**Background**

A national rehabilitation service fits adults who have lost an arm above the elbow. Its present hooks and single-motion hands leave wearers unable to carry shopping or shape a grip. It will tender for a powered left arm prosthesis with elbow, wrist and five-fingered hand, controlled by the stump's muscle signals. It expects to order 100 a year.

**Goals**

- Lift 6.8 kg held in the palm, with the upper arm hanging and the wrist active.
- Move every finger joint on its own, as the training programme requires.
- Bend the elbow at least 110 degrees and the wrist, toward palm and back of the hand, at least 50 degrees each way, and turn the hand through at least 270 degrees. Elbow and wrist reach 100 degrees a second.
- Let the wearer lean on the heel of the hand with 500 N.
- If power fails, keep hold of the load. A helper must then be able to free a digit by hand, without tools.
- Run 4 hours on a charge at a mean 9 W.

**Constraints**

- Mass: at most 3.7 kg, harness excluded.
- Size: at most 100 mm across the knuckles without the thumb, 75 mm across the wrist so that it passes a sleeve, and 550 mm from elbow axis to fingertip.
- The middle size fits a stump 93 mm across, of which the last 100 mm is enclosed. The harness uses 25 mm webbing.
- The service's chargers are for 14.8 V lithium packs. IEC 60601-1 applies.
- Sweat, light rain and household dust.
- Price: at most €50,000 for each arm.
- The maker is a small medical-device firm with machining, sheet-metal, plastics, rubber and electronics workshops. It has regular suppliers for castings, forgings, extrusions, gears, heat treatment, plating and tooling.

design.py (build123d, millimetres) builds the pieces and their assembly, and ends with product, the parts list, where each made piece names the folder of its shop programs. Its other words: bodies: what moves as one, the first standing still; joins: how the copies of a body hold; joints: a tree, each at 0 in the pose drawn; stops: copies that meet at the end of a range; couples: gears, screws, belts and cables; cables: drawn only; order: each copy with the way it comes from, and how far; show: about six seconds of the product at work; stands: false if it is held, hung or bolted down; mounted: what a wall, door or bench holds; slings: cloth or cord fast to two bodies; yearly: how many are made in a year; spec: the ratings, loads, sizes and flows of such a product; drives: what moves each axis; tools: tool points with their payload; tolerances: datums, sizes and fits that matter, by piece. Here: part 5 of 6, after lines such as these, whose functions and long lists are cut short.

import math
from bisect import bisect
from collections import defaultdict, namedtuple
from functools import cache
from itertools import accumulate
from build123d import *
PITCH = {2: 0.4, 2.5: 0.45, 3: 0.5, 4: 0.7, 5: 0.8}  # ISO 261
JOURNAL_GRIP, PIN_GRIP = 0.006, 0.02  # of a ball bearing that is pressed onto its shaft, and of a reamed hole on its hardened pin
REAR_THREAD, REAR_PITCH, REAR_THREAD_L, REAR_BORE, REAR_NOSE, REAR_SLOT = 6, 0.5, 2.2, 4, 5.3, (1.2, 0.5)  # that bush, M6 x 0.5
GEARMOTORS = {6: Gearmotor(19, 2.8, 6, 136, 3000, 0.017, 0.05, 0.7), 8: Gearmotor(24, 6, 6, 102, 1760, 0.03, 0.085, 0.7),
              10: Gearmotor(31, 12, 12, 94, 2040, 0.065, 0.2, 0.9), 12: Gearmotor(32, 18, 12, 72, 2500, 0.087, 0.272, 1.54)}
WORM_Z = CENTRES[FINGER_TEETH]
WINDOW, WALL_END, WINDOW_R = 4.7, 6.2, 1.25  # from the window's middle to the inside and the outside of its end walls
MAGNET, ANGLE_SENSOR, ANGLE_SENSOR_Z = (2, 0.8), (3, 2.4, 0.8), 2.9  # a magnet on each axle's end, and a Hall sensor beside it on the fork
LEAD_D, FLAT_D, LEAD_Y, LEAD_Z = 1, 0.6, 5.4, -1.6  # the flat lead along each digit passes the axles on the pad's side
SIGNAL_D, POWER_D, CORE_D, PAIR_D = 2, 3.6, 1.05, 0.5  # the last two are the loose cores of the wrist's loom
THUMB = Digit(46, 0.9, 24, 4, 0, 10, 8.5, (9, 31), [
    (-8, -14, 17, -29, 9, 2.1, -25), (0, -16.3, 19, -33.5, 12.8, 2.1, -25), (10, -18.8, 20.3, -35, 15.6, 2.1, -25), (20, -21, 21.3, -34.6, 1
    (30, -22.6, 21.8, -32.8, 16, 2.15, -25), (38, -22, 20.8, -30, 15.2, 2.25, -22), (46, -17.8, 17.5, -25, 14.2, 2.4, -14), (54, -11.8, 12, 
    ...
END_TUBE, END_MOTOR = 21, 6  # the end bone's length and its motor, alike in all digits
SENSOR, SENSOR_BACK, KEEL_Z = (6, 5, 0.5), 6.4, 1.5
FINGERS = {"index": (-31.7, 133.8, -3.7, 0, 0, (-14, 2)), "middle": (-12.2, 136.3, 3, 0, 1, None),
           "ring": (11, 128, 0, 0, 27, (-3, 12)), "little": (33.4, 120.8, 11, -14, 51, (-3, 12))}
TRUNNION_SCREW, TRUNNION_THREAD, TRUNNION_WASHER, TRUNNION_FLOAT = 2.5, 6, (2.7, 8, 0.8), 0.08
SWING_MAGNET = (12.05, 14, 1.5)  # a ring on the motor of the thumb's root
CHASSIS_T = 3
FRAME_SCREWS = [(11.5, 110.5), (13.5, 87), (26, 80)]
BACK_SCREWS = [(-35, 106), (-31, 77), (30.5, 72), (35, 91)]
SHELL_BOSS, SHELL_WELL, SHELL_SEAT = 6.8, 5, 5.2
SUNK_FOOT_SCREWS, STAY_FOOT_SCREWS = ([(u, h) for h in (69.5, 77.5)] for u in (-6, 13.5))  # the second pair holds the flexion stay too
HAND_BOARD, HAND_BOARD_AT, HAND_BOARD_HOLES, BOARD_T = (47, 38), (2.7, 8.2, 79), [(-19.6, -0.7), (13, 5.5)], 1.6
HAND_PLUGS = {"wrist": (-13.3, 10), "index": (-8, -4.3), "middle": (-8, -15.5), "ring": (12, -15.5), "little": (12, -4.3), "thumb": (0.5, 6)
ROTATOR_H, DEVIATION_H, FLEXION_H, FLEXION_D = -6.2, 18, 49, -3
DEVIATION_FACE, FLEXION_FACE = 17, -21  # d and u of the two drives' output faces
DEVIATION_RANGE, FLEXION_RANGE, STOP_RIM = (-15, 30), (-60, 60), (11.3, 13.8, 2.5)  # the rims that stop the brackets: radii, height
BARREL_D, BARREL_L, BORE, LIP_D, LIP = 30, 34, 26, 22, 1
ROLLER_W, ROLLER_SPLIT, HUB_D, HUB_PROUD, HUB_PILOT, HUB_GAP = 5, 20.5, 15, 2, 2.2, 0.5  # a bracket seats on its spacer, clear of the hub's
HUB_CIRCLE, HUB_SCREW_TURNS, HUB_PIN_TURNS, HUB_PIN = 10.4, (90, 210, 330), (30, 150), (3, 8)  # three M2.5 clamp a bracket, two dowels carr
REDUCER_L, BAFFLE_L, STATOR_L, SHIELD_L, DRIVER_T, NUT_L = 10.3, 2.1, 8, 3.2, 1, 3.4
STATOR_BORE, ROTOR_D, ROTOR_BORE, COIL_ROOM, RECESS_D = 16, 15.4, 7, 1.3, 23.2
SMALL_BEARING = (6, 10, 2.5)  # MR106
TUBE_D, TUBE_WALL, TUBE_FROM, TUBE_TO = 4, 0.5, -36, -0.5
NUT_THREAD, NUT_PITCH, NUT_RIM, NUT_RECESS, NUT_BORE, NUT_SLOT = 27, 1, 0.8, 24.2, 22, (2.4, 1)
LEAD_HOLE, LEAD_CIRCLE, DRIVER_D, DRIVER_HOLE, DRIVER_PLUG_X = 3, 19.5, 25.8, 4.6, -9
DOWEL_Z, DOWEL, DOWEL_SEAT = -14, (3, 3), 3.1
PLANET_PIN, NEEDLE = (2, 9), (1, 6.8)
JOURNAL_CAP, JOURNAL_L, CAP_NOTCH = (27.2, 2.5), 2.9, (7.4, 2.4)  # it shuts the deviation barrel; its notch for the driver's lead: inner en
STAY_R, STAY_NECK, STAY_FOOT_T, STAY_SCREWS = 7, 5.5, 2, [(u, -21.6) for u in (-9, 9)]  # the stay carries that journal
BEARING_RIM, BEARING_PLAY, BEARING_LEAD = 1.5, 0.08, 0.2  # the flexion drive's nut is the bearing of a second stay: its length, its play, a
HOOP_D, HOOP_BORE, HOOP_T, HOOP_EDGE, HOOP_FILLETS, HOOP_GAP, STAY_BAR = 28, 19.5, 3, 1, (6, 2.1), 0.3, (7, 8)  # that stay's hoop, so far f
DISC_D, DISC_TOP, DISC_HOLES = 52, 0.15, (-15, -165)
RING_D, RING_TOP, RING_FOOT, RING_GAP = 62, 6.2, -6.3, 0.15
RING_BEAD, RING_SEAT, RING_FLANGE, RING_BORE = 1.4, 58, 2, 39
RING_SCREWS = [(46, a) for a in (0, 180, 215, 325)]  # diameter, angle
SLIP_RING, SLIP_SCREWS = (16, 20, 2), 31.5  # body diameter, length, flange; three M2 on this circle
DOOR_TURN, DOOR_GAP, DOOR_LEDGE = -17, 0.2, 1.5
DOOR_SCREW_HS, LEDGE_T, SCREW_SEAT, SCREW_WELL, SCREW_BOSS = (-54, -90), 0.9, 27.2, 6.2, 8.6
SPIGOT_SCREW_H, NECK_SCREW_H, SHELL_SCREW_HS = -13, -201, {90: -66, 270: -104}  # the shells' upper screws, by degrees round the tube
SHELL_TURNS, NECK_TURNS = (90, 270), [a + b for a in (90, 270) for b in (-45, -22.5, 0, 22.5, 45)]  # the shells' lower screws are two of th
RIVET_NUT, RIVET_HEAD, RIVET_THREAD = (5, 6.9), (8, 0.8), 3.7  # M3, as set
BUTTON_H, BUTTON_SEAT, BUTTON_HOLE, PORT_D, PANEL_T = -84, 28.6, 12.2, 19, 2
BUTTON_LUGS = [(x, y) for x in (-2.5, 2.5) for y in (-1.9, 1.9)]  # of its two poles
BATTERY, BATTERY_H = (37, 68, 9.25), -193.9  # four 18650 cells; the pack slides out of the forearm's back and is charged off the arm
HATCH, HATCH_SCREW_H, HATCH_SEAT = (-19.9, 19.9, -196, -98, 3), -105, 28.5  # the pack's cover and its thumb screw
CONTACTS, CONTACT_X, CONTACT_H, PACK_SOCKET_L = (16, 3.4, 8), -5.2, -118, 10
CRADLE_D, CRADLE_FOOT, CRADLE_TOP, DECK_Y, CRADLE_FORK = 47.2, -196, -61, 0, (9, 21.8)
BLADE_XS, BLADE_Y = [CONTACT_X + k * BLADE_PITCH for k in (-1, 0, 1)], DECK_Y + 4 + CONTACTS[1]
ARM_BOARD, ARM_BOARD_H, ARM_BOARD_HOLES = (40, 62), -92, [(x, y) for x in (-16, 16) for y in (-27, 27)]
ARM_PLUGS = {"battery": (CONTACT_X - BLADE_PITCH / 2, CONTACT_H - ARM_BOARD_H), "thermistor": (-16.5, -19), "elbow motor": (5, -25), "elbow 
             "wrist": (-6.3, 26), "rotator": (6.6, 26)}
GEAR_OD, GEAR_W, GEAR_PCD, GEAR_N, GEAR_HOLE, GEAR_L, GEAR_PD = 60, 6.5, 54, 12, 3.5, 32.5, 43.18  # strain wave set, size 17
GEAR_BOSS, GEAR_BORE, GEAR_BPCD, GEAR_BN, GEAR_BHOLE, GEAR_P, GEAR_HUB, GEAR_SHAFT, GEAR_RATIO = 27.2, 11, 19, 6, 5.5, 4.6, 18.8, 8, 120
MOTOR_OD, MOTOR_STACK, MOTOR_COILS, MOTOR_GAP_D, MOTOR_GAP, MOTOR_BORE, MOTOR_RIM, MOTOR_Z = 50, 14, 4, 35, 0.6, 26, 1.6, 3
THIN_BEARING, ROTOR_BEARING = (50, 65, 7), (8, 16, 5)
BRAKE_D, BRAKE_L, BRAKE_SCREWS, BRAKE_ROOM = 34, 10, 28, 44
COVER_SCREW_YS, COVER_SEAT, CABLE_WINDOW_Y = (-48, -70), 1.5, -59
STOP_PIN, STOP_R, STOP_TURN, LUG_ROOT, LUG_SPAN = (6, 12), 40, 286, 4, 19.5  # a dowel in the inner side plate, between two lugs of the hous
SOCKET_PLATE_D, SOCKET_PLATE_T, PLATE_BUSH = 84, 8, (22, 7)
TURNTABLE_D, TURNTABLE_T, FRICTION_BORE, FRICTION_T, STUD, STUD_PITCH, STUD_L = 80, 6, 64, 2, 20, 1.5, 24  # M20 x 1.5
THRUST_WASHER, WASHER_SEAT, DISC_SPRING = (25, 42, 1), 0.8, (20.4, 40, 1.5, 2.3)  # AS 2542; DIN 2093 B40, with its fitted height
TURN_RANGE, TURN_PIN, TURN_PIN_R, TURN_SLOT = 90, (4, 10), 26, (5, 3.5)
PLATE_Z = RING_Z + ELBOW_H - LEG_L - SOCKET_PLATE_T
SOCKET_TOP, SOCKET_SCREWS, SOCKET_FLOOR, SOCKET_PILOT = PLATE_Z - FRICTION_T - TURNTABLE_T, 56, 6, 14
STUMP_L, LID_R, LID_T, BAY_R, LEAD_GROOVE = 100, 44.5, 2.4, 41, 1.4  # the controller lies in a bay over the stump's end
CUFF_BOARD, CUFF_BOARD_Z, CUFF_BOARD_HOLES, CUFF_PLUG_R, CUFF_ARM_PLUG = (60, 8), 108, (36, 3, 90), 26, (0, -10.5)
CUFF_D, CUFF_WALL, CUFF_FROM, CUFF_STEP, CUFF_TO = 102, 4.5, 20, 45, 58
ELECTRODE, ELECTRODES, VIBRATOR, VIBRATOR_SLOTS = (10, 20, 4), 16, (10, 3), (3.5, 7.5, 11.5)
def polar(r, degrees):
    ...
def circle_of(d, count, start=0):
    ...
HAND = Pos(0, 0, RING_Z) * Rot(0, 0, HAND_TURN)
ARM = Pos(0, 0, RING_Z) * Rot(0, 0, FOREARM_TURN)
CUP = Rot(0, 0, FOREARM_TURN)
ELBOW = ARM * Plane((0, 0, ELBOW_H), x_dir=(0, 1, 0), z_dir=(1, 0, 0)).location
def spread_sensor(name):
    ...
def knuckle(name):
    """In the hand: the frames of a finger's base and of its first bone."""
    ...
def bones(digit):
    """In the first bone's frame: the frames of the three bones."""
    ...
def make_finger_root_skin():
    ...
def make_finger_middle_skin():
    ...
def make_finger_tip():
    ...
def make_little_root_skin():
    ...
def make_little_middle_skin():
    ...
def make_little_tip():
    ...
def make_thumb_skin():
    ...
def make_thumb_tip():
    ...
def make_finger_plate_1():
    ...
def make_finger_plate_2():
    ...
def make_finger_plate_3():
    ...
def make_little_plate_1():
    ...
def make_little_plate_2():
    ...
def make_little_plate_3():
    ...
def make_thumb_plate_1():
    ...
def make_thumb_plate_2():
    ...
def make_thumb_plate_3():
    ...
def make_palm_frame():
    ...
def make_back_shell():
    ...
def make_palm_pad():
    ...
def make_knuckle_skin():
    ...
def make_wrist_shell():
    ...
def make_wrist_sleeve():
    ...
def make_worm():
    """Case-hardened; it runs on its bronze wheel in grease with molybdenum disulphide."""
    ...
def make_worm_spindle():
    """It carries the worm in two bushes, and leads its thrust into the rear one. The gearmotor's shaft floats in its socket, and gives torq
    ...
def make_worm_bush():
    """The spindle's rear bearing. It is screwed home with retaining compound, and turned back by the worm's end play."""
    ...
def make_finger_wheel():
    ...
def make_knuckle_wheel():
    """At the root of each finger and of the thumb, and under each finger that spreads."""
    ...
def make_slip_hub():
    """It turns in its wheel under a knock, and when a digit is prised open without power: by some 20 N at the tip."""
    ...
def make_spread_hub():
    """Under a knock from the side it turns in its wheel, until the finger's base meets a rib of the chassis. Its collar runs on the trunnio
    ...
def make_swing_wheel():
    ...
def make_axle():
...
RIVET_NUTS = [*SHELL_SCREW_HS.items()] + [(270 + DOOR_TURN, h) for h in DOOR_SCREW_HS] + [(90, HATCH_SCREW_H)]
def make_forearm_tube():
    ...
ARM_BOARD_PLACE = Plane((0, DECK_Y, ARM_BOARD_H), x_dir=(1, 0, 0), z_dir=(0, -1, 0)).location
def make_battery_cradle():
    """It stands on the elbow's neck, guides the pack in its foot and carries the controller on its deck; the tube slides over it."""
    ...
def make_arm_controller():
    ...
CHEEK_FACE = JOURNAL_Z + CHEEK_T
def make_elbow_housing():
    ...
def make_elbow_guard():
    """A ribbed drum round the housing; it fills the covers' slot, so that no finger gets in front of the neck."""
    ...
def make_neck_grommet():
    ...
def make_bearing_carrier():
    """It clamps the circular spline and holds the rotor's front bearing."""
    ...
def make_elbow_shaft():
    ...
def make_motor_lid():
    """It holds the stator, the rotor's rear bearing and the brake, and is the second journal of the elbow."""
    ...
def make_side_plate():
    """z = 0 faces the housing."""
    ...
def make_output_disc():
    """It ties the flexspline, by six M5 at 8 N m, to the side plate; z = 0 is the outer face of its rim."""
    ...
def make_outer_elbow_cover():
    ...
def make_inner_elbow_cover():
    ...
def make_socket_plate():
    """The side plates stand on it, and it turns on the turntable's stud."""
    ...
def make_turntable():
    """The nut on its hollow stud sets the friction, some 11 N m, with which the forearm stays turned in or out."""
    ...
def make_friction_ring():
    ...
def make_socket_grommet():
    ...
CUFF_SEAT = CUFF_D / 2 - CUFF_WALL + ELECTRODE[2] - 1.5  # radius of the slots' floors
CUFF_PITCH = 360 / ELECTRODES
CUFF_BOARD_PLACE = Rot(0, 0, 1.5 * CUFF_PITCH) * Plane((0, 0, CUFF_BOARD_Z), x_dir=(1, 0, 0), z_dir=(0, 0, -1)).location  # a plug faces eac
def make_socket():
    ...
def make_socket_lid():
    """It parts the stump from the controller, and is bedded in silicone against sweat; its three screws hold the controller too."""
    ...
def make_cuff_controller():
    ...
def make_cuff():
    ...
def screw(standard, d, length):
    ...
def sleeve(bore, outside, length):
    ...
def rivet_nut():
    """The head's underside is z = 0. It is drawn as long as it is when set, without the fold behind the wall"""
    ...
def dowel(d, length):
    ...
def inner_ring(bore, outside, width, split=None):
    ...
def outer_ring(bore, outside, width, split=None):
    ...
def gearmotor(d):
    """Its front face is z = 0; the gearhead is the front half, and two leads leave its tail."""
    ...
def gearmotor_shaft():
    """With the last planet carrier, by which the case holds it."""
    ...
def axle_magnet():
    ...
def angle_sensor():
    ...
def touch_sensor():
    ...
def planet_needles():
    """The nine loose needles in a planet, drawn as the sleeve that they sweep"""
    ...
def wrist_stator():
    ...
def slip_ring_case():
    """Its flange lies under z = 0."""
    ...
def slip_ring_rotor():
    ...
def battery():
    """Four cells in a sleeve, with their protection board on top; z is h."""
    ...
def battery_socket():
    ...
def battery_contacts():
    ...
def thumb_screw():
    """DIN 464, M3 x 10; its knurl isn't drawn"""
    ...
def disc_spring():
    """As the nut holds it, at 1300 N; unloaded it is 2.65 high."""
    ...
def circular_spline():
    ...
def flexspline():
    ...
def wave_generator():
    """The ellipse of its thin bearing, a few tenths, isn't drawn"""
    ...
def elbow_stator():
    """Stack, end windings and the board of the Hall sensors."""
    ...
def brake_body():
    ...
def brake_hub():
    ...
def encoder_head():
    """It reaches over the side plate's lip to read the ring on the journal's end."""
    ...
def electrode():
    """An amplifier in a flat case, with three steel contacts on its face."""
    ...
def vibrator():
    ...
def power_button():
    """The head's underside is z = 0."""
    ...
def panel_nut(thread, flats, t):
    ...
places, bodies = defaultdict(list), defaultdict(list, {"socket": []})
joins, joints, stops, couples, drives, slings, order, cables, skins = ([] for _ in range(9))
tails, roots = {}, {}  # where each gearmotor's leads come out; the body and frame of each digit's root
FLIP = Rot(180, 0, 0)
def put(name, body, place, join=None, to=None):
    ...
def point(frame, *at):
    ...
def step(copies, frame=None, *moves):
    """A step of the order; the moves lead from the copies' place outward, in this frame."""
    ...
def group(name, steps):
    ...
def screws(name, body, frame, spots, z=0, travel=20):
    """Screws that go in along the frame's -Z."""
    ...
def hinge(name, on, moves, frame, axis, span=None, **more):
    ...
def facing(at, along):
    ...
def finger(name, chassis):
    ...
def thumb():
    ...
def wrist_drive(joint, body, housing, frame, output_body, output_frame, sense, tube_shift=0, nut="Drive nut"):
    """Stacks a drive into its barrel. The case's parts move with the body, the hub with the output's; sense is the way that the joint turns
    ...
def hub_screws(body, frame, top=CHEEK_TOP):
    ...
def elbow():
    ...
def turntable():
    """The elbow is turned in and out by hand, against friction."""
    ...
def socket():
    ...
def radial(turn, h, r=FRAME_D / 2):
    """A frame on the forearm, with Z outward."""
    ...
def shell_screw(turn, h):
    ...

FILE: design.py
def forearm():
    cradle, deck = put("Battery cradle", "forearm", ARM), ARM * ARM_BOARD_PLACE
    sled = group("cradle", [step(cradle), step(put("Battery contacts", "forearm", ARM, "glue", cradle), ARM, (0, 20, 0)), step(put("Arm controller board", "forearm", deck), deck, (0, 0, 20)),
                            screws("Tapping screw 2.2x6.5", "forearm", deck, ARM_BOARD_HOLES, BOARD_T)])
    housing, rear = put("Rotator housing", "forearm", ARM), ARM * ROTATOR * Pos(0, 0, -BARREL_L)
    stack, tube = wrist_drive("wrist rotation", "forearm", housing, ARM * ROTATOR * Rot(0, 0, 180), "wrist base", HAND * ROTATOR, 1)
    rotator = group("rotator", [step(housing), *stack, step([put("Slip ring", "forearm", rear), put("Slip ring rotor", "wrist base", rear, "glue", tube)], ARM, (0, 0, -20)),
                                screws("Screw M2x5", "forearm", rear * Pos(0, 0, -SLIP_RING[2]) * FLIP, [(x, -y) for x, y in circle_of(SLIP_SCREWS, 3, 30)])])
    spine = put("Forearm tube", "forearm", ARM)
    nutted = group("forearm tube", [step(spine), *(step(put("Rivet nut", "forearm", radial(*at), "crimp", spine), radial(*at), (0, 0, 15)) for at in RIVET_NUTS)])
    return [step(sled, ARM, (0, 0, 30)), step(nutted, ARM, (0, 0, 160)), step(rotator, ARM, (0, 0, 60)),
            *(screws("Button screw M3x6", "forearm", radial(a, h), [(0, 0)], 0, 15) for a, h in TUBE_SCREWS if a not in SHELL_TURNS)]


def wrist():
    base, cross = put("Deviation bracket", "wrist base", HAND), put("Wrist cross", "wrist cross", HAND)
    hinge("wrist rotation", "forearm", "wrist base", HAND, (0, 0, 1))
    # Beyond -5 and 21 degrees of deviation, and -35 and 40 of flexion, the hand bends the wrist shell's soft wings up to 6 aside; they are drawn stiff
    hinge("wrist deviation", "wrist base", "wrist cross", HAND * DEVIATOR, (0, 0, 1), DEVIATION_RANGE)
    hinge("wrist flexion", "wrist cross", "palm", HAND * FLEXOR, (0, 0, -1), FLEXION_RANGE)
    deviation = wrist_drive("wrist deviation", "wrist cross", cross, HAND * DEVIATOR * Rot(0, 0, 180), "wrist base", HAND * DEVIATOR, -1, 0.2 - BARREL_L - TUBE_FROM)[0]
    flexion = wrist_drive("wrist flexion", "wrist cross", cross, HAND * FLEXOR, "palm", HAND * FLEXOR, -1, nut="Bearing nut")[0]
    cap = put("Journal cap", "wrist cross", HAND * DEVIATOR * Pos(0, 0, -BARREL_L) * FLIP, "glue", cross)
    both = group("wrist cross", [step(cross), *deviation, step(cap, HAND, (0, -15, 0)), *flexion, step(put("Flexion bracket", "palm", HAND), HAND, (-CHEEK_TOP, 0, 0), (0, 0, 40)), hub_screws("palm", HAND * FLEXOR)])
    stay = put("Deviation stay", "wrist base", HAND)
    eye = put("Trunnion bush", "wrist base", HAND * facing((0, STAY_FACE, DEVIATION_H), (0, -1, 0)), "press", stay)
    steady = [step(group("deviation stay", [step(stay), step(eye, HAND, (0, 10, 0))]), HAND, (0, -JOURNAL_L - 0.1, 0), (0, 0, 70)), screws("Screw M2x5", "wrist base", HAND, STAY_SCREWS, DISC_TOP + STAY_FOOT_T, 30)]
    ring = put("Upper ring", "wrist base", HAND)
    shell, sleeve = put("Wrist shell", "wrist base", HAND, "snap", ring), put("Wrist sleeve", "wrist cross", HAND)
    slings.append([sleeve, "wrist base", "palm"])  # its hems are clamped in the ring and the palm, and it only lies over the cross that it moves with here
    return [step(put("Thrust ring", "wrist base", HAND * ROTATOR), HAND, (0, 0, 20)), step(base, HAND, (0, 0, 20)), hub_screws("wrist base", HAND * ROTATOR, DISC_FACE), step(ring, HAND, (0, 0, 40)),
            screws("Countersunk M2.5x6", "wrist base", HAND, [polar(d / 2, a) for d, a in RING_SCREWS], RING_GAP + RING_FLANGE),
            step(both, HAND, (0, -CHEEK_TOP, 0), (0, 0, 50)), hub_screws("wrist base", HAND * DEVIATOR), *steady, step(sleeve, HAND, (0, 0, 90)), step(shell, HAND, (0, 0, 28), (-3, -2, 0), (0, 0, 70))]


def hand():
    chassis, board = put("Palm chassis", "palm", HAND), HAND * HAND_BOARD_PLACE
    works = group("hand", [step(chassis), *thumb(), *(entry for name in FINGERS for entry in finger(name, chassis))])
    front = HAND * Pos(0, -CHASSIS_T, 0) * Rot(90, 0, 0)
    return [step(works, HAND, (0, -30, 0)), screws("Countersunk M3x8", "palm", front, SUNK_FOOT_SCREWS),
            step(put("Flexion stay", "palm", HAND), HAND, (BEARING_RIM - TUBE_FROM - BARREL_L + 0.2, 0, 0), (0, -40, 0)), screws("Screw M3x16", "palm", front, STAY_FOOT_SCREWS, STAY_BAR[1]),
            step(put("Hand controller board", "palm", board), board, (0, 0, 15)), screws("Screw M2x5", "palm", board, HAND_BOARD_HOLES, BOARD_T)]


def hand_covers():
    frame = put("Palm frame", "palm", HAND)
    knuckles = put("Knuckle skin", "palm", HAND)
    steps = [step(knuckles, HAND, (0, -35, 95)), step(frame, HAND, (0, -40, 0)), screws("Screw M2.5x8", "palm", HAND * Pos(0, -CHASSIS_T - SHELL_SEAT, 0) * Rot(90, 0, 0), FRAME_SCREWS, 0, 25),
             step(put("Palm pad", "palm", HAND, "snap", frame), HAND, (0, -15, 0)), step(put("Back shell", "palm", HAND), HAND, (0, 40, 0)),
             screws("Screw M2.5x8", "palm", HAND * Pos(0, SHELL_SEAT, 0) * ON_AXLE, [(u, -h) for u, h in BACK_SCREWS], 0, 25)]
    slings.append([knuckles, "palm", "middle bone 1"])  # it stretches over all four knuckles
    for name, digit, kind, place, body, bone in skins:
        frames = [place * f for f in bones(digit)]
        if digit is THUMB:
            sleeves = [put("Thumb skin", body[0], place)]
            slings.append([sleeves[0], "palm", body[1]])
        else:
            sleeves = [put(f"{kind} root skin", body[0], place), put(f"{kind} middle skin", body[1], place)]
            slings.extend([[sleeves[0], "palm", body[0]], [sleeves[1], body[0], body[2]]])
        steps += [*(step(sleeve, frames[1], (100, 0, 0)) for sleeve in sleeves), step(put(f"{kind} tip", body[2], place), frames[2], (40, 0, 0))]
        steps += [step(put(f"{kind} plate {k + 1}", body[k], place, "glue", bone[k]), frames[k], (0, 0, 10)) for k in range(3)]
    return steps


def arm_covers():
    back = put("Forearm back", "forearm", ARM)
    port = ARM * facing((0, BUTTON_SEAT, BUTTON_H), (0, 1, 0))
    steps = [step(back), step(put("Power button", "forearm", port), port, (0, 0, 35)), step(put("Button nut", "forearm", port * Pos(0, 0, -PANEL_T - 3)), port, (0, 0, -30))]
    steps = [step(group("forearm back", steps), ARM, (0, 0, -1.8), (0, 50, 0)), step(put("Forearm front", "forearm", ARM), ARM, (0, 0, -1.8), (0, -50, 0)),
             *(shell_screw(a, h) for a in SHELL_TURNS for h in (SHELL_SCREW_HS[a], NECK_SCREW_H)), step(put("Service door", "forearm", ARM), ARM * DOOR_FRAME, (0, -20, 0)),
             *(shell_screw(270 + DOOR_TURN, h) for h in DOOR_SCREW_HS)]
    for name, side in (("Outer elbow cover", ELBOW), ("Inner elbow cover", ELBOW * Rot(0, 180, 0))):
        steps += [step(put(name, "upper arm", ELBOW), side, (0, 0, 50)), screws("Button screw M3x6", "upper arm", side, [(0, y) for y in COVER_SCREW_YS], CHEEK_FACE + COVER_SEAT)]
    pack = put("Battery pack", "forearm", ARM)
    case, cover = (put(name, "forearm", ARM, "glue", pack) for name in ("Battery case", "Battery cover"))
    lid = group("battery cover", [step(cover), step(put("Battery socket", "forearm", ARM, "glue", cover), ARM, (0, -15, 0))])
    whole = group("battery", [step(case), step(pack, ARM, (0, 40, 0)), step(lid, ARM, (0, 20, 0))])
    return steps + [step(whole, ARM, (0, 60, 0)), screws("Thumb screw", "forearm", radial(90, HATCH_SCREW_H, HATCH_SEAT), [(0, 0)], 0, 15)]


main_steps = elbow() + turntable() + socket() + forearm() + wrist() + hand() + hand_covers() + arm_covers()
order += main_steps


def placed(name, shape):
    return [place * shape for place in places[name]]


# ---------------------------------------------------------------- cables
# Rails
#   14.8 V, 20 A: the pack, through its blades, the arm controller's 25 A fuse and the two transistors that the button's first pole switches; let out, it cuts every drive.
#     All drives at their lasting torque and full speed take 18 A; the arm controller shares out the peaks, by the currents that each driver measures, to stay within the pack's 20 A.
#     Wrist bus, 8.2 A lasting and 17 A at all peaks together: a 15 A fuse, and for each pole two contacts of 8.5 A, two rings of 10 A and two cores of 0.35 mm2. Rotator: 3 A.
#   Run rail, 14.8 V, 1 A: through the button's second pole to the brake and to the 12 V regulator of the elbow's gate drivers. Let out, the brake falls in and the bridge is off,
#     whatever a sinking load feeds back; the controller reads this rail too.
#   3.3 V: a converter on each board but the cuff's; that of the arm controller also feeds the cuff (0.3 A), the elbow's Hall sensors and its encoder.
#   The pack is charged off the arm, so that nothing joins the wearer to the mains; the arm is set up and trained over the cuff controller's radio.
# Loads and signals
#   Elbow motor (0.055 N m an ampere: 7.6 A lasting, 12 A peak): the bridge on the arm controller, by the phase cable (cores of 0.75 mm2); its Hall sensors and thermistor by the sensor cable.
#   Brake (0.33 A, pulsed down to 12 V): a transistor on the arm controller, by the brake lead. The pack's thermistor: an analogue input there.
#   Electrodes: a three-core lead each, four to a plug, to the multiplexer and converter of the cuff controller. Vibrators: a transistor each on that board.
#   Cuff controller: 3.3 V and CAN by the cuff cable, through the turntable's stud. The elbow's encoder hangs on that cable, and sends its angle by a fifth core.
#   Wrist motors (2 A lasting, 3.4 A peak), their Hall sensors and the outputs' encoders: the driver behind each motor, plugged to a flat lead of its own (14.8 V and CAN).
#     It cuts the current by its own temperature, so that the metal ring can't burn a hand.
#     Those of deviation and flexion are spliced into the wrist's loom, so that the hand's current passes no driver.
#   Gear motors (1.54, 0.9, 0.7 and 0.7 A peak by size, a third of that lasting, the largest held to 0.9 A; pulsed down to 12 or 6 V, 9.9 A from the bus at most): a driver for each digit on the hand controller,
#     which guards each output against overload. Each motor has two cores of its digit's flat lead, on contacts of 1 A; a root's motor has two contacts for each.
#   Angle sensors (3.3 V, I2C) and touch sensors (an analogue input): five more cores of that lead.
# Each cable or loose core is drawn round, without its plug, its splices and the silicone that beds it where it passes a metal edge

def course(legs):
    """Each leg is a body, a frame, and points in that frame; gives each point's body, place and heading."""
    through = [(body, Vector(point(frame, *at))) for body, frame, *spots in legs for at in spots]
    chords = [(b - a).normalized() for (_, a), (_, b) in zip(through, through[1:])]
    return [(body, at, (before + after).normalized()) for (body, at), before, after in zip(through, chords[:1] + chords, chords + chords[-1:])]


def lay(d, through):
    cables.append({"d": d, "finish": "black rubber" if d > LEAD_D else "gold", "through": [[body, [round(v, 2) for v in at], [round(v, 3) for v in heading]] for body, at, heading in through]})


def cable(d, *legs):
    lay(d, course(legs))


def loom(*legs):
    """The wrist bus: four power cores and a twisted pair, loose side by side, so that they bend and twist one by one."""
    through, across, planes = course(legs), Vector(1, 0, 0), []
    for _, at, heading in through:
        across = (across - heading * across.dot(heading)).normalized()
        planes.append(Plane(at, across, heading))
    for x, y in circle_of(CORE_D / math.sin(math.pi / 5), 5):
        lay(CORE_D, [(body, plane.from_local_coords((x, y, 0)), heading) for (body, _, heading), plane in zip(through, planes)])


def onto(plug, *before, pin=0):
    """The last stretch of a cable, over the arm controller to one of its plugs."""
    return "forearm", ARM * ARM_BOARD_PLACE, *before, (ARM_PLUGS[plug][0], ARM_PLUGS[plug][1] + pin, BOARD_T + 3)


def cuff_cables():
    board, r, ledge = CUP * CUFF_BOARD_PLACE, CUFF_SEAT - 0.7, STUMP_L + LID_T
    groove = lambda y: ((r, y, CUFF_TO + 4), (LID_R + 3, y, 80), (LID_R + 0.8, y, STUMP_L - 1), (LID_R + 0.3, y, ledge - 0.4), (LID_R - 1.7, y, ledge + 1), (BAY_R - 2, y, ledge + 1.2))
    plug = lambda turn, y: ("socket", board * Rot(0, 0, turn), (CUFF_PLUG_R + 6, y, BOARD_T + 1.5), (CUFF_PLUG_R + 1.5, y, BOARD_T + 1.5))
    for k in range(ELECTRODES):
        cable(LEAD_D, ("socket", CUP * Rot(0, 0, k * CUFF_PITCH), (r - 0.5, 0, CUFF_STEP), *groove(0)), plug(-90 * (k // 4), 1.8 - 1.2 * (k % 4)))
    for k in VIBRATOR_SLOTS:
        for y in (-0.3, 0.3):
            cable(0.5, ("socket", CUP * Rot(0, 0, k * CUFF_PITCH), (r - 0.5, y, CUFF_STEP + VIBRATOR[0]), *groove(y)), plug((1.5 - k) * CUFF_PITCH, -1.7 * y))


def elbow_cables():
    face, head = CHEEK_FACE + 1.3, ELBOW * Pos(0, 0, CHEEK_FACE + 1.3) * Rot(0, 0, -30)
    past = lambda x, y: ("forearm", ARM, (x, y + 1.5, -194), (x, y, -180), (x, y, -128))  # the pack
    cable(SIGNAL_D, ("socket", CUP * CUFF_BOARD_PLACE, (0, CUFF_ARM_PLUG[1] + 1.5, BOARD_T + 1.6), (0, -3.2, BOARD_T + 1.5), (0, 1, -1.5)), ("socket", CUP, (0, 0, SOCKET_TOP), (0, 0, PLATE_Z + 21)),
          ("upper arm", ELBOW, (0, -57.5, 4), (2, -56, 14), (4, -60, 27), (5, -58, 35.8), (6, -52, face), (9.5, -42, face), (15, -31, face)), ("upper arm", head, (30, -7, 0)))
    cable(SIGNAL_D, ("upper arm", head, (30, 7, 0)), ("upper arm", ELBOW, *((*polar(34, a), face) for a in range(10, 191, 30)), (*polar(27, 205), face)),
          ("forearm", ELBOW, (*polar(20, 190), face), (*polar(20, 160), face), (*polar(19.8, 130), face - 0.7), (*polar(19.5, 106), 35), (-1, 19.2, 28.5), (-1.6, 21.4, 23.2),
           (-2.3, 26.5, 19.8), (-2.3, 31, 17.5), (-3, 45, 18.3)), past(20.9, -6.2), onto("cuff", (20.3, -18, 7.5), (18.5, -5, 8.5)))
    cable(POWER_D, ("forearm", ELBOW, (0, 23.4, 19.2), (0, 27, 18), (0, 33, 15.2), (0.3, 45, 17.6)), past(21.6, -1), onto("elbow motor", (20, -30.2, 3.6), (15.8, -26.3, 5.9), (10.4, -24.7, 6.2)))
    cable(SIGNAL_D, ("forearm", ELBOW, (19.5, -1, 22.6), (18.5, 8, 22.6), (11, 17, 22.6), (3.4, 21.3, 22.4), (2.6, 26.5, 19.8), (2.3, 31, 17.5), (3.4, 45, 18.2)), past(21.2, 1.8),
          onto("elbow sensors", (21.9, -27, 0.2), (20.5, -22.4, 4)))
    cable(LEAD_D, ("forearm", ELBOW, (4.5, 16.4, 37), (3.5, 18.5, 34), (1.4, 19, 29), (0.9, 21.2, 23.6), (0, 27, 21.4), (0, 32, 18.3), (-1.5, 38, 18.8), (-4.8, 45, 18.2)), past(20.6, -7.9),
          onto("brake", (19, -20, 9), (16.5, -15, 8)))

def forearm_cables():
    tail, back, (u, v) = ROTATOR_H - BARREL_L, BLADE_Y - CONTACTS[1], ARM_PLUGS["thermistor"]
    for x, d in zip(BLADE_XS, (SIGNAL_D, SIGNAL_D, PAIR_D)):
        cable(d, ("forearm", ARM, (x, BLADE_Y + 5.5, BATTERY_H + BATTERY[1]), (x, BLADE_Y + 5.5, CONTACT_H - CONTACTS[2] / 2)))
    for x in BLADE_XS[:2]:
        cable(SIGNAL_D, ("forearm", ARM, (x, back, CONTACT_H), (x, DECK_Y, CONTACT_H)))
    x, top = BLADE_XS[2], CONTACT_H + CONTACTS[2] / 2
    cable(PAIR_D, ("forearm", ARM, (x, back + 1.5, top), (x - 0.7, back + 1.5, top + 1.7), (x - 2.5, back + 1.5, top + 2.5), (u + 3.5, back + 1.5, v + ARM_BOARD_H), (u + 0.9, back + 0.4, v + ARM_BOARD_H)),
          ("forearm", ARM * ARM_BOARD_PLACE, (u, v, -2), (u, v, 0)))
    bend = ARM_PLUGS["button"][1] + ARM_BOARD_H
    for k, (x, y) in enumerate(BUTTON_LUGS):
        pin = 1.25 * (k - 1.5)
        way_round = [(a, b, h + pin) for a, b, h in ((-8, 6.5, BUTTON_H + 2), (-16, 6, bend), (-21.6, 1.5, bend), (-21.3, -4.5, bend))]
        cable(1.1, ("forearm", ARM * facing((0, BUTTON_SEAT, BUTTON_H), (0, 1, 0)), (x, y, -22)), ("forearm", ARM, *way_round), onto("button", pin=pin))
    cable(LEAD_D, ("forearm", ARM, (-DRIVER_PLUG_X, 0, tail + 2), (-DRIVER_PLUG_X, 0, tail - 4), (10.5, -4, -54), (8, -9, -63)), onto("rotator"))
    loom(("forearm", ARM, (-2.5, -3, tail - SLIP_RING[1]), (-3, -4.2, -63), (-4.4, -7.2, -65.2)), ("forearm", ARM * ARM_BOARD_PLACE, (*ARM_PLUGS["wrist"], BOARD_T + 9)))


def wrist_cables():
    d, h, end, (x, y) = FLEXION_D, FLEXION_H, FLEXION_FACE + BARREL_L, HAND_PLUGS["wrist"]
    splices, plug = [(18.6, -10.5, 26), (18.4, -7.5, 36)], 2 - BARREL_L
    loom(("wrist base", HAND, (0, 0, ROTATOR_H - BARREL_L - 3), (0, 0, -8), (0, 0, -3.2), (0, -1.2, -0.2), (0, -4.2, 1.2), (1.5, -8.7, 1.5), (6, -11, 1.6), (12, -11, 2.8), (17.5, -8.5, 4.2), (20.3, -3, 4.2),
          (20.8, 3, 4.4), (21, 7.6, 6.4), (21, 9.5, 11)),  # a bight beside the barrel takes up the deviation
         ("wrist cross", HAND, (20.8, 7.6, 15.6), (20.3, 3, 17.6), (19.6, -4, 18.5), (19, -9, 21.3), splices[0], (18.3, -9.8, 31), splices[1], (19, d - 1.6, h - 7.5), (end + 6.2, d - 0.5, h - 4.2), (end + 5, d, h - 1.2), (end + 2, d, h), (end - 2, d, h)),
         ("palm", HAND, (FLEXION_FACE + 2, d, h), (-22.6, d, h), (-25.6, d, h + 1.2), (-27, d, h + 4.2), (-28.3, -2, 58.5), (-28.6, 1, 62), (-28.6, 5.5, 65), (-27.9, 10.6, 67.4), (-24.5, 13, 68.5)),  # the cores twist in the flexion drive's tube
         ("palm", HAND * HAND_BOARD_PLACE, (x - 7.5, y, BOARD_T + 2.5), (x - 3, y, BOARD_T + 1.5)))
    cable(LEAD_D, ("wrist cross", HAND, splices[0], (17.8, -15.5, 22.5), (16.8, -19.8, 20)), ("wrist cross", HAND * DEVIATOR, (13.3, -0.6, -39.2), (10.2, 0, -37.3), (-DRIVER_PLUG_X, 0, plug)))
    cable(LEAD_D, ("wrist cross", HAND, splices[1], (18.4, -9.5, 42)), ("wrist cross", HAND * FLEXOR, (DRIVER_PLUG_X + 1.3, -2.6, -38.4), (DRIVER_PLUG_X + 0.8, -0.4, -35.3), (DRIVER_PLUG_X + 0.5, 0, plug)))


def digit_cables(name, digit, place, body, start):
    """From its start the lead passes each axle, and ends on the touch sensor; it has a branch to each angle sensor and motor."""
    one, two, three = (place * frame for frame in bones(digit))
    y, pad, s, tail = -LEAD_Y, END_TUBE - SENSOR_BACK, digit.shoulder, WALL_END + GEARMOTORS[END_MOTOR].length
    fork, tongue = one * Pos(digit.first, 0, digit.rise), (s - 1, y, LEAD_Z + 0.2 - digit.drop / 2)
    beside = lambda way: (3.6 * way, y, LEAD_Z + 0.3)
    root, cheek = roots[name]
    cable(FLAT_D, *start, (root, cheek, beside(-1)), (body[0], one, (0.5, y, LEAD_Z - digit.drop), tongue, (s + 6, y, digit.rise - 0.8)), (body[0], fork, (-9, y, -0.8), beside(-1)),
          (body[1], two, (0.5, y, LEAD_Z), (digit.second / 2, y, 0.8), (digit.second - 0.5, y, LEAD_Z)), (body[2], three, beside(1), (8, y, 1), (pad - 2.5, y + 0.3, 1.1), (pad, -SENSOR[1] / 2, 1.2)))
    for owner, frame, way in ((root, cheek, -1), (body[0], fork, -1), (body[2], three, 1)):
        cable(FLAT_D, (owner, frame, beside(way), (3.4 * way, y, ANGLE_SENSOR_Z - 1.6), (ANGLE_SENSOR[0] / 2 * way, y, ANGLE_SENSOR_Z)))
    cable(FLAT_D, (body[0], one, tongue, (s - 1.2, y, digit.rise + WORM_Z - 2.2), (s + 0.8, -digit.motor / 2 - 0.3, digit.rise + WORM_Z)))
    cable(FLAT_D, (body[2], three, (pad + SENSOR[0] / 2, 0, 1.2), (END_TUBE, 0, 1.3), (END_TUBE + 2, 0, 2.4), (tail, 0, WORM_Z - END_MOTOR / 2 - 0.3)))


def hand_cables():
    def plug(name, *then):
        """The leads of the inner plugs rise over the outer ones."""
        (x, y), edge = HAND_PLUGS[name], -HAND_BOARD[1] / 2
        over = [(x, y - 8, BOARD_T + 3.6), (x, edge + 1, BOARD_T + 3.6)] * (y - 8 > edge)
        return ("palm", HAND * HAND_BOARD_PLACE, (x, y - 1, BOARD_T + 1.5), (x, y - 4, BOARD_T + 1.6), *over), ("palm", HAND, *then)

    tail = lambda joint, body="palm": (body, tails[joint], (-2, 0, 0), (0, 0, 0))
    sensor = lambda name: ("palm", HAND * spread_sensor(name), (0, 4, 0.5), (0, ANGLE_SENSOR[1] / 2, 0.4))
    thumb_way, ring_way = [(0, 11.5, 101.5), (-2.3, 7.5, 104.3), (-2.3, -1, 104.3)], [(18.8, 8, 101.5), (19.8, 2, 101.5), (19.8, -4, 100.5)]  # through the chassis, beside and behind the swing's motor
    for name, digit, _, place, body, _ in skins:
        if digit is THUMB:
            start = plug(name, *thumb_way, (-2.5, -6.5, 101.5), (-3, -9, 90), (-5, -11, 79), (-12, -16, 72.5), (-21.6, -21, 71.5))
        else:
            root, base, rear = f"{name} base" if FINGERS[name][5] else "palm", HAND * knuckle(name)[0], tails[f"{name} knuckle"]
            cable(LEAD_D, *plug(name, *{"index": [(-12, 13.2, 101), (-22, 11.5, 104)], "little": [(19, 13, 99), (24, 12.3, 96)]}.get(name, [])), (root, rear, (-3, 0, 3.5), (0, 0, 3)))
            start = (root, rear, (0, -6.2, 1)), (root, base, (-30, -6.8, 6), (-23, -7.5, 4.8), (-10, -7.5, 4.1), (-4.9, -7.4, -1.6))
        digit_cables(name, digit, place, body, start)
    cable(FLAT_D, *plug("thumb", *thumb_way, (-3.5, -6, 105), (-7, -10, 110), (-13, -10.3, 115.2)), tail("thumb root", "thumb yoke"))
    cable(FLAT_D, *plug("thumb", *thumb_way, (-3.5, -6, 105), (-7, -9.5, 105.6)), ("palm", HAND * SWING_SENSOR, (0, -ANGLE_SENSOR[1] / 2, 0.4)))
    cable(FLAT_D, *plug("thumb", (9, 13.3, 100.5), (16, 11, 101.5), (20, 6, 100)), tail("thumb swing"))
    cable(FLAT_D, *plug("index", (-3.6, 11.5, 102), (-3.2, 7.5, 104.4), (-3.2, -2, 104.4), (-4.3, -8, 109), (-4.5, -10, 117), (-4.4, -9, 123)), ("palm", tails["index spread"], (0, 0, 0)))
    cable(FLAT_D, *plug("ring", *ring_way, (15, -7.5, 99.5), (5, -8, 99.3)), tail("ring spread"))
    cable(FLAT_D, *plug("little", *ring_way, (20, -7.5, 96.5), (22, -8, 93.3)), tail("little spread"))
    cable(FLAT_D, *plug("index", (-12, 13.2, 101), (-19.5, 8.5, 107), (-20.5, 5.5, 111.5), (-21.5, 1.5, 116)), sensor("index"))
    cable(FLAT_D, *plug("ring", (17.5, 8, 104), (17.5, 2, 108.5)), sensor("ring"))
    cable(FLAT_D, *plug("little", (19, 13, 99), (27, 11.2, 95), (32, 4, 95.8), (38, 0.8, 99.5)), sensor("little"))


cuff_cables()
elbow_cables()
forearm_cables()
wrist_cables()
hand_cables()


if __name__ == "__main__":
    assembly = Compound(children=[
        *placed("Socket", make_socket()),  # Socket
        *placed("Cuff", make_cuff()),  # Cuff
        *placed("Socket lid", make_socket_lid()),  # Socket lid
        *placed("Cuff controller board", make_cuff_controller()),  # Cuff controller board
        *placed("Turntable", make_turntable()),  # Turntable
        *placed("Friction ring", make_friction_ring()),  # Friction ring
        *placed("Socket plate", make_socket_plate()),  # Socket plate
        *placed("Side plate", make_side_plate()),  # Side plate
        *placed("Output disc", make_output_disc()),  # Output disc
        *placed("Outer elbow cover", make_outer_elbow_cover()),  # Outer elbow cover
        *placed("Inner elbow cover", make_inner_elbow_cover()),  # Inner elbow cover
        *placed("Elbow housing", make_elbow_housing()),  # Elbow housing
        *placed("Elbow guard", make_elbow_guard()),  # Elbow guard
        *placed("Bearing carrier", make_bearing_carrier()),  # Bearing carrier
        *placed("Elbow shaft", make_elbow_shaft()),  # Elbow shaft
        *placed("Motor lid", make_motor_lid()),  # Motor lid
        *placed("Socket grommet", make_socket_grommet()),  # Socket grommet
        *placed("Neck grommet", make_neck_grommet()),  # Neck grommet
        *placed("Forearm tube", make_forearm_tube()),  # Forearm tube
        *placed("Battery cradle", make_battery_cradle()),  # Battery cradle
        *placed("Arm controller board", make_arm_controller()),  # Arm controller board
        *placed("Forearm front", make_forearm_front()),  # Forearm front
        *placed("Forearm back", make_forearm_back()),  # Forearm back
        *placed("Service door", make_service_door()),  # Service door
        *placed("Battery cover", make_battery_cover()),  # Battery cover
        *placed("Battery case", make_battery_case()),  # Battery case
        *placed("Rotator housing", make_rotator_housing()),  # Rotator housing
        *placed("Upper ring", make_upper_ring()),  # Upper ring
        *placed("Deviation bracket", make_deviation_bracket()),  # Deviation bracket
        *placed("Deviation stay", make_deviation_stay()),  # Deviation stay
        *placed("Journal cap", make_journal_cap()),  # Journal cap
        *placed("Thrust ring", make_thrust_ring()),  # Thrust ring
        *placed("Wrist cross", make_wrist_cross()),  # Wrist cross
        *placed("Flexion bracket", make_flexion_bracket()),  # Flexion bracket
        *placed("Flexion stay", make_flexion_stay()),  # Flexion stay
        *placed("Bearing shield", make_bearing_shield()),  # Bearing shield
        *placed("Wrist shaft", make_wrist_shaft()),  # Wrist shaft
        *placed("Wrist reducer case", make_reducer_case()),  # Wrist reducer case
        *placed("Wrist reducer output", make_reducer_output()),  # Wrist reducer output
        *placed("Planet cage", make_planet_cage()),  # Planet cage
        *placed("Rear planet", make_rear_planet()),  # Rear planet
        *placed("Front planet", make_front_planet()),  # Front planet
        *placed("Grease baffle", make_grease_baffle()),  # Grease baffle
        *placed("Cable tube", make_cable_tube()),  # Cable tube
        *placed("Drive nut", make_drive_nut()),  # Drive nut
        *placed("Bearing nut", make_bearing_nut()),  # Bearing nut
        *placed("Hub spacer", make_hub_spacer()),  # Hub spacer
        *placed("Wrist driver board", make_wrist_driver()),  # Wrist driver board
        *placed("Wrist shell", make_wrist_shell()),  # Wrist shell
        *placed("Wrist sleeve", make_wrist_sleeve()),  # Wrist sleeve
        *placed("Palm chassis", make_palm_chassis()),  # Palm chassis
        *placed("Hand controller board", make_hand_controller()),  # Hand controller board
        *placed("Spread housing", make_spread_housing()),  # Spread housing
        *placed("Finger anchor", make_finger_anchor()),  # Finger anchor
        *placed("Thumb frame", make_thumb_frame()),  # Thumb frame
        *placed("Thumb yoke", make_thumb_yoke()),  # Thumb yoke
        *placed("Palm frame", make_palm_frame()),  # Palm frame
        *placed("Back shell", make_back_shell()),  # Back shell
        *placed("Palm pad", make_palm_pad()),  # Palm pad
        *placed("Knuckle skin", make_knuckle_skin()),  # Knuckle skin
        *placed("Worm", make_worm()),  # Worm
        *placed("Worm spindle", make_worm_spindle()),  # Worm spindle
        *placed("Worm bush", make_worm_bush()),  # Worm bush
        *placed("Finger wheel", make_finger_wheel()),  # Finger wheel
        *placed("Knuckle wheel", make_knuckle_wheel()),  # Knuckle wheel
        *placed("Slip hub", make_slip_hub()),  # Slip hub
        *placed("Spread hub", make_spread_hub()),  # Spread hub
        *placed("Swing wheel", make_swing_wheel()),  # Swing wheel
        *placed("Axle", make_axle()),  # Axle
        *placed("Axle bush", make_axle_bush()),  # Axle bush
        *placed("Worm guide", make_worm_guide()),  # Worm guide
        *placed("Trunnion bush", make_trunnion_bush()),  # Trunnion bush
        *placed("Yoke bush", make_yoke_bush()),  # Yoke bush
        *placed("Finger base", make_finger_base()),  # Finger base
        *placed("Little base", make_little_base()),  # Little base
        *placed("Finger bone 1", make_finger_bone_1()),  # Finger bone 1
        *placed("Finger bone 2", make_finger_bone_2()),  # Finger bone 2
        *placed("Finger bone 3", make_finger_bone_3()),  # Finger bone 3
        *placed("Little bone 1", make_little_bone_1()),  # Little bone 1
        *placed("Little bone 2", make_little_bone_2()),  # Little bone 2
        *placed("Thumb bone 1", make_thumb_bone_1()),  # Thumb bone 1
        *placed("Thumb bone 2", make_thumb_bone_2()),  # Thumb bone 2
        *placed("Tip cap", make_tip_cap()),  # Tip cap
        *placed("Finger root skin", make_finger_root_skin()),  # Finger root skin
        *placed("Finger middle skin", make_finger_middle_skin()),  # Finger middle skin
        *placed("Finger tip", make_finger_tip()),  # Finger tip
        *placed("Finger plate 1", make_finger_plate_1()),  # Finger plate 1
        *placed("Finger plate 2", make_finger_plate_2()),  # Finger plate 2
        *placed("Finger plate 3", make_finger_plate_3()),  # Finger plate 3
        *placed("Little root skin", make_little_root_skin()),  # Little root skin
        *placed("Little middle skin", make_little_middle_skin()),  # Little middle skin
        *placed("Little tip", make_little_tip()),  # Little tip
        *placed("Little plate 1", make_little_plate_1()),  # Little plate 1
        *placed("Little plate 2", make_little_plate_2()),  # Little plate 2
        *placed("Little plate 3", make_little_plate_3()),  # Little plate 3
        *placed("Thumb skin", make_thumb_skin()),  # Thumb skin
        *placed("Thumb tip", make_thumb_tip()),  # Thumb tip
        *placed("Thumb plate 1", make_thumb_plate_1()),  # Thumb plate 1
        *placed("Thumb plate 2", make_thumb_plate_2()),  # Thumb plate 2
        *placed("Thumb plate 3", make_thumb_plate_3()),  # Thumb plate 3
        *placed("Circular spline", circular_spline()),  # Circular spline
        *placed("Flexspline", flexspline()),  # Flexspline
        *placed("Wave generator", wave_generator()),  # Wave generator
        *placed("Elbow stator", elbow_stator()),  # Elbow stator
        *placed("Elbow rotor", sleeve(MOTOR_BORE, MOTOR_GAP_D - 2 * MOTOR_GAP, MOTOR_STACK + 4)),  # Elbow rotor
        *placed("Brake", brake_body()),  # Brake
        *placed("Brake hub", brake_hub()),  # Brake hub
        *placed("Thin bearing inner ring", inner_ring(*THIN_BEARING, 57.4)),  # Thin bearing inner ring
        *placed("Thin bearing outer ring", outer_ring(*THIN_BEARING, 57.4)),  # Thin bearing outer ring
        *placed("Bearing 688 inner ring", inner_ring(*ROTOR_BEARING, 10.6)),  # Bearing 688 inner ring
        *placed("Bearing 688 outer ring", outer_ring(*ROTOR_BEARING, 10.6)),  # Bearing 688 outer ring
        *placed("Elbow encoder ring", sleeve(BRAKE_ROOM, THIN_BEARING[0], 1.2)),  # Elbow encoder ring
        *placed("Elbow encoder head", encoder_head()),  # Elbow encoder head
        *placed("Electrode", electrode()),  # Electrode
        *placed("Vibrator", vibrator()),  # Vibrator
        *placed("Plate bush", sleeve(STUD + 0.06, PLATE_BUSH[0] + 0.03, PLATE_BUSH[1])),  # Plate bush
        *placed("Thrust washer", sleeve(*THRUST_WASHER)),  # Thrust washer
        *placed("Disc spring", disc_spring()),  # Disc spring
        *placed("Turntable nut", panel_nut(STUD, 30, 10)),  # Turntable nut
        *placed("Battery pack", battery()),  # Battery pack
        *placed("Battery contacts", battery_contacts()),  # Battery contacts
        *placed("Battery socket", battery_socket()),  # Battery socket
        *placed("Thumb screw", thumb_screw()),  # Thumb screw
        *placed("Power button", power_button()),  # Power button
        *placed("Button nut", panel_nut(12, 14, 3)),  # Button nut
        *placed("Slip ring", slip_ring_case()),  # Slip ring
        *placed("Slip ring rotor", slip_ring_rotor()),  # Slip ring rotor
        *placed("Crossed roller inner ring", inner_ring(HUB_D, BORE, ROLLER_W, ROLLER_SPLIT)),  # Crossed roller inner ring
        *placed("Crossed roller outer ring", outer_ring(HUB_D, BORE, ROLLER_W, ROLLER_SPLIT)),  # Crossed roller outer ring
        *placed("Planet needles", planet_needles()),  # Planet needles
        *placed("Planet pin", dowel(PLANET_PIN[0] + PIN_GRIP, PLANET_PIN[1])),  # Planet pin
        *placed("Wrist stator", wrist_stator()),  # Wrist stator
        *placed("Wrist rotor", sleeve(ROTOR_BORE, ROTOR_D, STATOR_L)),  # Wrist rotor
        *placed("Bearing MR106 inner ring", inner_ring(*SMALL_BEARING)),  # Bearing MR106 inner ring
        *placed("Bearing MR106 outer ring", outer_ring(*SMALL_BEARING)),  # Bearing MR106 outer ring
        *placed("Encoder magnet", sleeve(TUBE_D + 0.04, 7, 1.5)),  # Encoder magnet
        *placed("Dowel 3x3", dowel(*DOWEL)),  # Dowel 3x3
        *placed("Dowel 4x10", dowel(*TURN_PIN)),  # Dowel 4x10
        *placed("Dowel 6x12", dowel(*STOP_PIN)),  # Dowel 6x12
        *placed("Hardened dowel 3x8", dowel(*HUB_PIN)),  # Hardened dowel 3x8
        *placed("Rivet nut", rivet_nut()),  # Rivet nut
        *placed("Gearmotor 6", gearmotor(6)),  # Gearmotor 6
        *placed("Gearmotor 6 shaft", gearmotor_shaft()),  # Gearmotor 6 shaft
        *placed("Gearmotor 8", gearmotor(8)),  # Gearmotor 8
        *placed("Gearmotor 8 shaft", gearmotor_shaft()),  # Gearmotor 8 shaft
        *placed("Gearmotor 10", gearmotor(10)),  # Gearmotor 10
        *placed("Gearmotor 10 shaft", gearmotor_shaft()),  # Gearmotor 10 shaft
        *placed("Gearmotor 12", gearmotor(12)),  # Gearmotor 12
        *placed("Gearmotor 12 shaft", gearmotor_shaft()),  # Gearmotor 12 shaft
        *placed("Axle magnet", axle_magnet()),  # Axle magnet
        *placed("Swing magnet", sleeve(*SWING_MAGNET)),  # Swing magnet
        *placed("Angle sensor", angle_sensor()),  # Angle sensor
        *placed("Touch sensor", touch_sensor()),  # Touch sensor
        *placed("Large washer M2.5", sleeve(*TRUNNION_WASHER)),  # Large washer M2.5
        *placed("Screw M2x5", screw("ISO4762", 2, 5)),  # Screw M2x5
        *placed("Screw M2.5x5", screw("ISO4762", 2.5, 5)),  # Screw M2.5x5
        *placed("Screw M2.5x8", screw("ISO4762", 2.5, 8)),  # Screw M2.5x8
        *placed("Screw M3x16", screw("ISO4762", 3, 16)),  # Screw M3x16
        *placed("Screw M3x20", screw("ISO4762", 3, 20)),  # Screw M3x20
        *placed("Screw M4x12", screw("ISO4762", 4, 12)),  # Screw M4x12
        *placed("Screw M5x10", screw("ISO4762", 5, 10)),  # Screw M5x10
        *placed("Countersunk M2.5x6", screw("ISO10642", 2.5, 6)),  # Countersunk M2.5x6
        *placed("Countersunk M2.5x8", screw("ISO10642", 2.5, 8)),  # Countersunk M2.5x8
        *placed("Countersunk M3x8", screw("ISO10642", 3, 8)),  # Countersunk M3x8
        *placed("Countersunk M4x12", screw("ISO10642", 4, 12)),  # Countersunk M4x12
        *placed("Button screw M2.5x6", screw("ISO7380", 2.5, 6)),  # Button screw M2.5x6
        *placed("Button screw M3x6", screw("ISO7380", 3, 6)),  # Button screw M3x6
        *placed("Button screw M3x8", screw("ISO7380", 3, 8)),  # Button screw M3x8
        *placed("Set screw M3x4", screw("ISO4026", 3, 4)),  # Set screw M3x4
        *placed("Tapping screw 2.2x6.5", screw("TAPPING", 2.2, 6.5)),  # Tapping screw 2.2x6.5
        *placed("Tapping screw 2.2x9.5", screw("TAPPING", 2.2, 9.5)),  # Tapping screw 2.2x9.5
    ])

MADE = {  # material, finish: pieces
    ("aluminium 7075-T6", "dark grey anodised aluminium"): [
        "Turntable", "Socket plate", "Side plate", "Output disc", "Elbow housing", "Bearing carrier", "Elbow shaft", "Motor lid", "Deviation bracket", "Wrist cross", "Flexion bracket", "Bearing shield", "Grease baffle",
        "Deviation stay", "Flexion stay", "Journal cap", "Drive nut", "Hub spacer", "Palm chassis", "Spread housing", "Finger anchor", "Thumb frame", "Thumb yoke", "Finger base", "Little base", "Finger bone 1", "Finger bone 2", "Finger bone 3",
        "Little bone 1", "Little bone 2", "Thumb bone 1", "Thumb bone 2"],
    ("aluminium 7075-T6", "polished aluminium"): ["Rotator housing", "Upper ring"],
    ("aluminium 6061-T6", "aluminium"): ["Forearm tube"],
    ("stainless steel 304", "stainless steel"): ["Cable tube"],
    ("phosphor bronze", "bronze"): ["Worm guide", "Worm bush", "Axle bush", "Trunnion bush", "Yoke bush", "Finger wheel", "Knuckle wheel", "Swing wheel", "Bearing nut"],  # hard-drawn bar
    ("acetal (POM)", "black plastic"): ["Socket grommet", "Neck grommet", "Friction ring", "Thrust ring"],
    ("case-hardening steel 16MnCr5", "steel"): ["Worm", "Worm spindle", "Wrist reducer case", "Wrist reducer output", "Rear planet", "Front planet"],
    ("alloy steel 42CrMo4", "steel"): ["Axle", "Slip hub", "Spread hub", "Wrist shaft", "Planet cage"],
    ("PA12", "#f4f4f5 plastic"): ["Socket", "Socket lid", "Outer elbow cover", "Inner elbow cover", "Elbow guard", "Battery cradle", "Battery cover", "Forearm front", "Forearm back", "Service door", "Palm frame", "Back shell",
                                  "Battery case", "Tip cap",
                                  *(f"{digit} plate {k}" for digit in ("Finger", "Little", "Thumb") for k in (1, 2, 3))],
    ("TPU", "#f4f4f5 plastic"): ["Wrist shell"],
    ("rubber CR", "dark grey rubber"): ["Cuff"],
    # 10 Shore A, so that a skin takes a third of the weakest joint's torque at most; the moulds' etched grain isn't drawn
    ("silicone", "#b9b9bb silicone"): ["Wrist sleeve", "Palm pad", "Knuckle skin", "Thumb skin", "Thumb tip", *(f"{digit} {part}" for digit in ("Finger", "Little") for part in ("root skin", "middle skin", "tip"))],
    ("FR4", "green"): ["Cuff controller board", "Arm controller board", "Wrist driver board", "Hand controller board"],  # lacquered against sweat, with their plugs masked
}


def unit(name, grams, material="steel", finish="steel", **more):
    return {"bought": name, "grams": grams, "material": material, "finish": finish, **more}


def thread(male, d, pitch, start, end):
    return {"male": male, "d": d, "pitch": pitch, "from": list(start), "to": list(end)}


STRAIN_WAVE = "strain wave reducer, cup component set 17, 120 to 1, high-torque type, 31 N m"
ELBOW_MOTOR = "frameless torque motor 50 x 14, bore 26, 0.42 N m, 14.8 V winding, Hall sensors and thermistor"
WRIST_MOTOR = "frameless brushless motor 26 x 8, bore 7, 0.055 N m lasting and 0.11 peak, 14.8 V winding, Hall sensors"
BRAKE = "spring-applied brake 0.3 N m, 12 V 4 W, bore 8, 34 x 10"
ENCODER = "off-axis absolute magnetic encoder, ring 50 x 44 with read head, 3.3 V, PWM output"

SLIP = "capsule slip ring, 6 ways, four of them 10 A, 16 x 20, flange 36"
BUTTON = "on and stop push button 12 mm, latching, flush, two poles, 2 A, with nut"

pieces = {name: {"folder": name.lower().replace(" board", "").replace(" ", "_"), "material": material, "finish": finish} for (material, finish), names in MADE.items() for name in names}
for name, frames in (("Drive nut", []), ("Bearing nut", []), ("Rotator housing", [ROTATOR]), ("Wrist cross", [DEVIATOR, FLEXOR])):
    pieces[name]["threads"] = ([thread(False, NUT_THREAD, NUT_PITCH, point(f, 0, 0, -BARREL_L), point(f, 0, 0, NUT_THREAD_L - BARREL_L)) for f in frames]
                               or [thread(True, NUT_THREAD, NUT_PITCH, (0, 0, NUT_L), (0, 0, 0))])
pieces["Worm bush"]["threads"] = [thread(True, REAR_THREAD, REAR_PITCH, (0, 0, REAR_THREAD_L - WALL_END), (0, 0, -WALL_END))]
pieces["Turntable"]["threads"] = [thread(True, STUD, STUD_PITCH, (0, 0, SOCKET_TOP + TURNTABLE_T + STUD_L), (0, 0, PLATE_Z + SOCKET_PLATE_T))]
for d, data in GEARMOTORS.items():
    name = f"coreless DC gear motor {d} x {data.length}, {data.volts} V, {data.amps} A at its peak, planetary {data.ratio} to 1, {data.rated} N m, with two flats on its shaft and two leads"
    pieces[f"Gearmotor {d}"] = unit(name, data.grams)
    pieces[f"Gearmotor {d} shaft"] = unit(name, 0.3)
pieces.update({
    "Circular spline": unit(STRAIN_WAVE, 75, "cast iron", "grey steel"),
    "Flexspline": unit(STRAIN_WAVE, 30, "alloy steel"),
    "Wave generator": unit(STRAIN_WAVE, 45, "bearing steel", threads=[thread(False, 3, 0.5, (x * GEAR_SHAFT / 2, y * GEAR_SHAFT / 2, GEAR_W + GEAR_P / 2), (x * GEAR_HUB / 2, y * GEAR_HUB / 2, GEAR_W + GEAR_P / 2)) for x, y in ((1, 0), (0, -1))]),
    "Elbow stator": unit(ELBOW_MOTOR, 114, "laminated silicon steel and copper", "copper"),
    "Elbow rotor": unit(ELBOW_MOTOR, 49, "steel ring with neodymium magnets", "nickel"),
    "Brake": unit(BRAKE, 42, finish="blackened steel"),
    "Brake hub": unit(BRAKE, 5),
    "Thin bearing inner ring": unit("thin section bearing 50 x 65 x 7, radial, sealed, 6.1 kN", 23, "bearing steel"),
    "Thin bearing outer ring": unit("thin section bearing 50 x 65 x 7, radial, sealed, 6.1 kN", 28, "bearing steel"),
    "Bearing 688 inner ring": {"bought": "BEARING 688"},
    "Bearing 688 outer ring": {"bought": "BEARING 688"},
    "Elbow encoder ring": unit(ENCODER, 3, "bonded ferrite on steel", "black"),
    "Elbow encoder head": unit(ENCODER, 1, "plastic", "black plastic"),
    "Electrode": unit("amplified EMG electrode 20 x 10 x 4, 3.3 V, three stainless contacts", 1.6, "plastic", "dark grey plastic"),
    "Vibrator": unit("coin vibration motor 10 x 3, 3 V", 1),
    "Battery pack": unit("lithium-ion battery pack 4S 18650, 14.8 V 3 Ah, 20 A, with protection board, balancer, thermistor and three leads", 200, "cells in shrink sleeve", "blue plastic"),
    "Battery contacts": unit("blade connector for battery packs, 3 ways, 5 mm pitch, 20 A, with leads", 2, "plastic and plated copper", "black plastic"),
    "Battery socket": unit("blade socket for battery packs, 3 ways, 5 mm pitch, 20 A, 16 x 10 x 8", 2.5, "plastic and plated copper", "black plastic"),
    "Thumb screw": unit("knurled thumb screw M3 x 10, with collar, head 12 x 7.5", 3.7, "stainless steel 303", "stainless steel", threads=[thread(True, 3, PITCH[3], (0, 0, 0), (0, 0, -10))]),
    "Plate bush": unit("plain bush 20 x 22 x 7", 0.7, "bearing plastic", "dark grey plastic"),
    "Thrust washer": unit("hardened thrust washer AS 2542, 25 x 42 x 1", 7, "bearing steel"),
    "Disc spring": unit("disc spring 40 x 20.4 x 1.5 to DIN 2093 B, free height 2.65, fitted height 2.3", 11, "spring steel 51CrV4", "phosphated, dark grey"),
    "Turntable nut": {"bought": "ISO4035 M20x1.5"},
    "Large washer M2.5": unit("large washer DIN 9021 M2.5, 2.7 x 8 x 0.8", 0.28),
    "Power button": unit(BUTTON, 5.8, "stainless steel 304", "stainless steel", threads=[thread(True, 12, 0.75, (0, 0, 0), (0, 0, -12))]),
    "Button nut": unit(BUTTON, 1.1, "brass", "nickel", threads=[thread(False, 12, 0.75, (0, 0, 0), (0, 0, 3))]),
    "Slip ring": unit(SLIP, 8, "plastic", "black plastic"),
    "Slip ring rotor": unit(SLIP, 2, "plastic", "black plastic"),
    "Crossed roller inner ring": unit("crossed roller bearing 15 x 26 x 5", 5.5, "bearing steel"),
    "Crossed roller outer ring": unit("crossed roller bearing 15 x 26 x 5", 6.5, "bearing steel"),
    "Planet needles": unit("nine needle rollers 1 x 6.8 to DIN 5402, as a full-complement needle bearing", 0.38, "bearing steel"),
    "Planet pin": unit("hardened and lapped dowel pin 2 x 9, 0.02 oversize, steel", 0.22, "hardened steel, 60 HRC", "ground steel"),
    "Wrist stator": unit(WRIST_MOTOR, 19, "laminated silicon steel and copper", "copper"),
    "Wrist rotor": unit(WRIST_MOTOR, 8.7, "steel ring with neodymium magnets", "nickel"),
    "Bearing MR106 inner ring": unit("miniature ball bearing MR106, 6 x 10 x 2.5", 0.25, "bearing steel"),
    "Bearing MR106 outer ring": unit("miniature ball bearing MR106, 6 x 10 x 2.5", 0.35, "bearing steel"),
    "Encoder magnet": unit("ring magnet 7 x 4 x 1.5, magnetised across, for the absolute encoder", 0.3, "neodymium", "nickel"),
    "Axle magnet": unit("disc magnet 2 x 0.8, magnetised across", 0.02, "neodymium", "nickel"),
    "Swing magnet": unit("ring magnet 14 x 12 x 1.5, magnetised across", 0.45, "neodymium", "nickel"),
    "Angle sensor": unit("three-axis Hall sensor 3 x 2.4 x 0.8, 3.3 V, I2C, with a flat lead", 0.02, "plastic", "black plastic"),
    "Touch sensor": unit("film force sensor array 6 x 5, 0 to 5 N", 0.05, "polyimide film", "gold"),
    "Rivet nut": unit("steel blind rivet nut M3 with a flat head, grip 0.5 to 2, as set", 0.9, "zinc steel", "zinc steel", threads=[thread(False, 3, PITCH[3], (0, 0, RIVET_THREAD - RIVET_NUT[1]), (0, 0, -RIVET_NUT[1]))]),
    "Hardened dowel 3x8": unit("hardened dowel pin 3 m6 x 8, steel, ISO 8734", 0.44, "hardened steel, 60 HRC", "ground steel"),
    **{f"Dowel {size}": {"bought": f"ISO2338 {size}"} for size in ("3x3", "4x10", "6x12")},
    **{f"Tapping screw {size}": {"bought": f"TAPPING {size}"} for size in ("2.2x6.5", "2.2x9.5")},
    "Set screw M3x4": {"bought": "ISO4026 M3x4"},  # this, the screws below and the nuts of drives and turntable go in with medium thread lock
    **{f"Button screw {size}": {"bought": f"ISO7380 {size}"} for size in ("M2.5x6", "M3x6", "M3x8")},
    **{f"Screw {size}": {"bought": f"ISO4762 {size}"} for size in ("M2x5", "M2.5x5", "M2.5x8", "M3x16", "M3x20", "M4x12", "M5x10")},
    **{f"Countersunk {size}": {"bought": f"ISO10642 {size}"} for size in ("M2.5x6", "M2.5x8", "M3x8", "M4x12")},
})
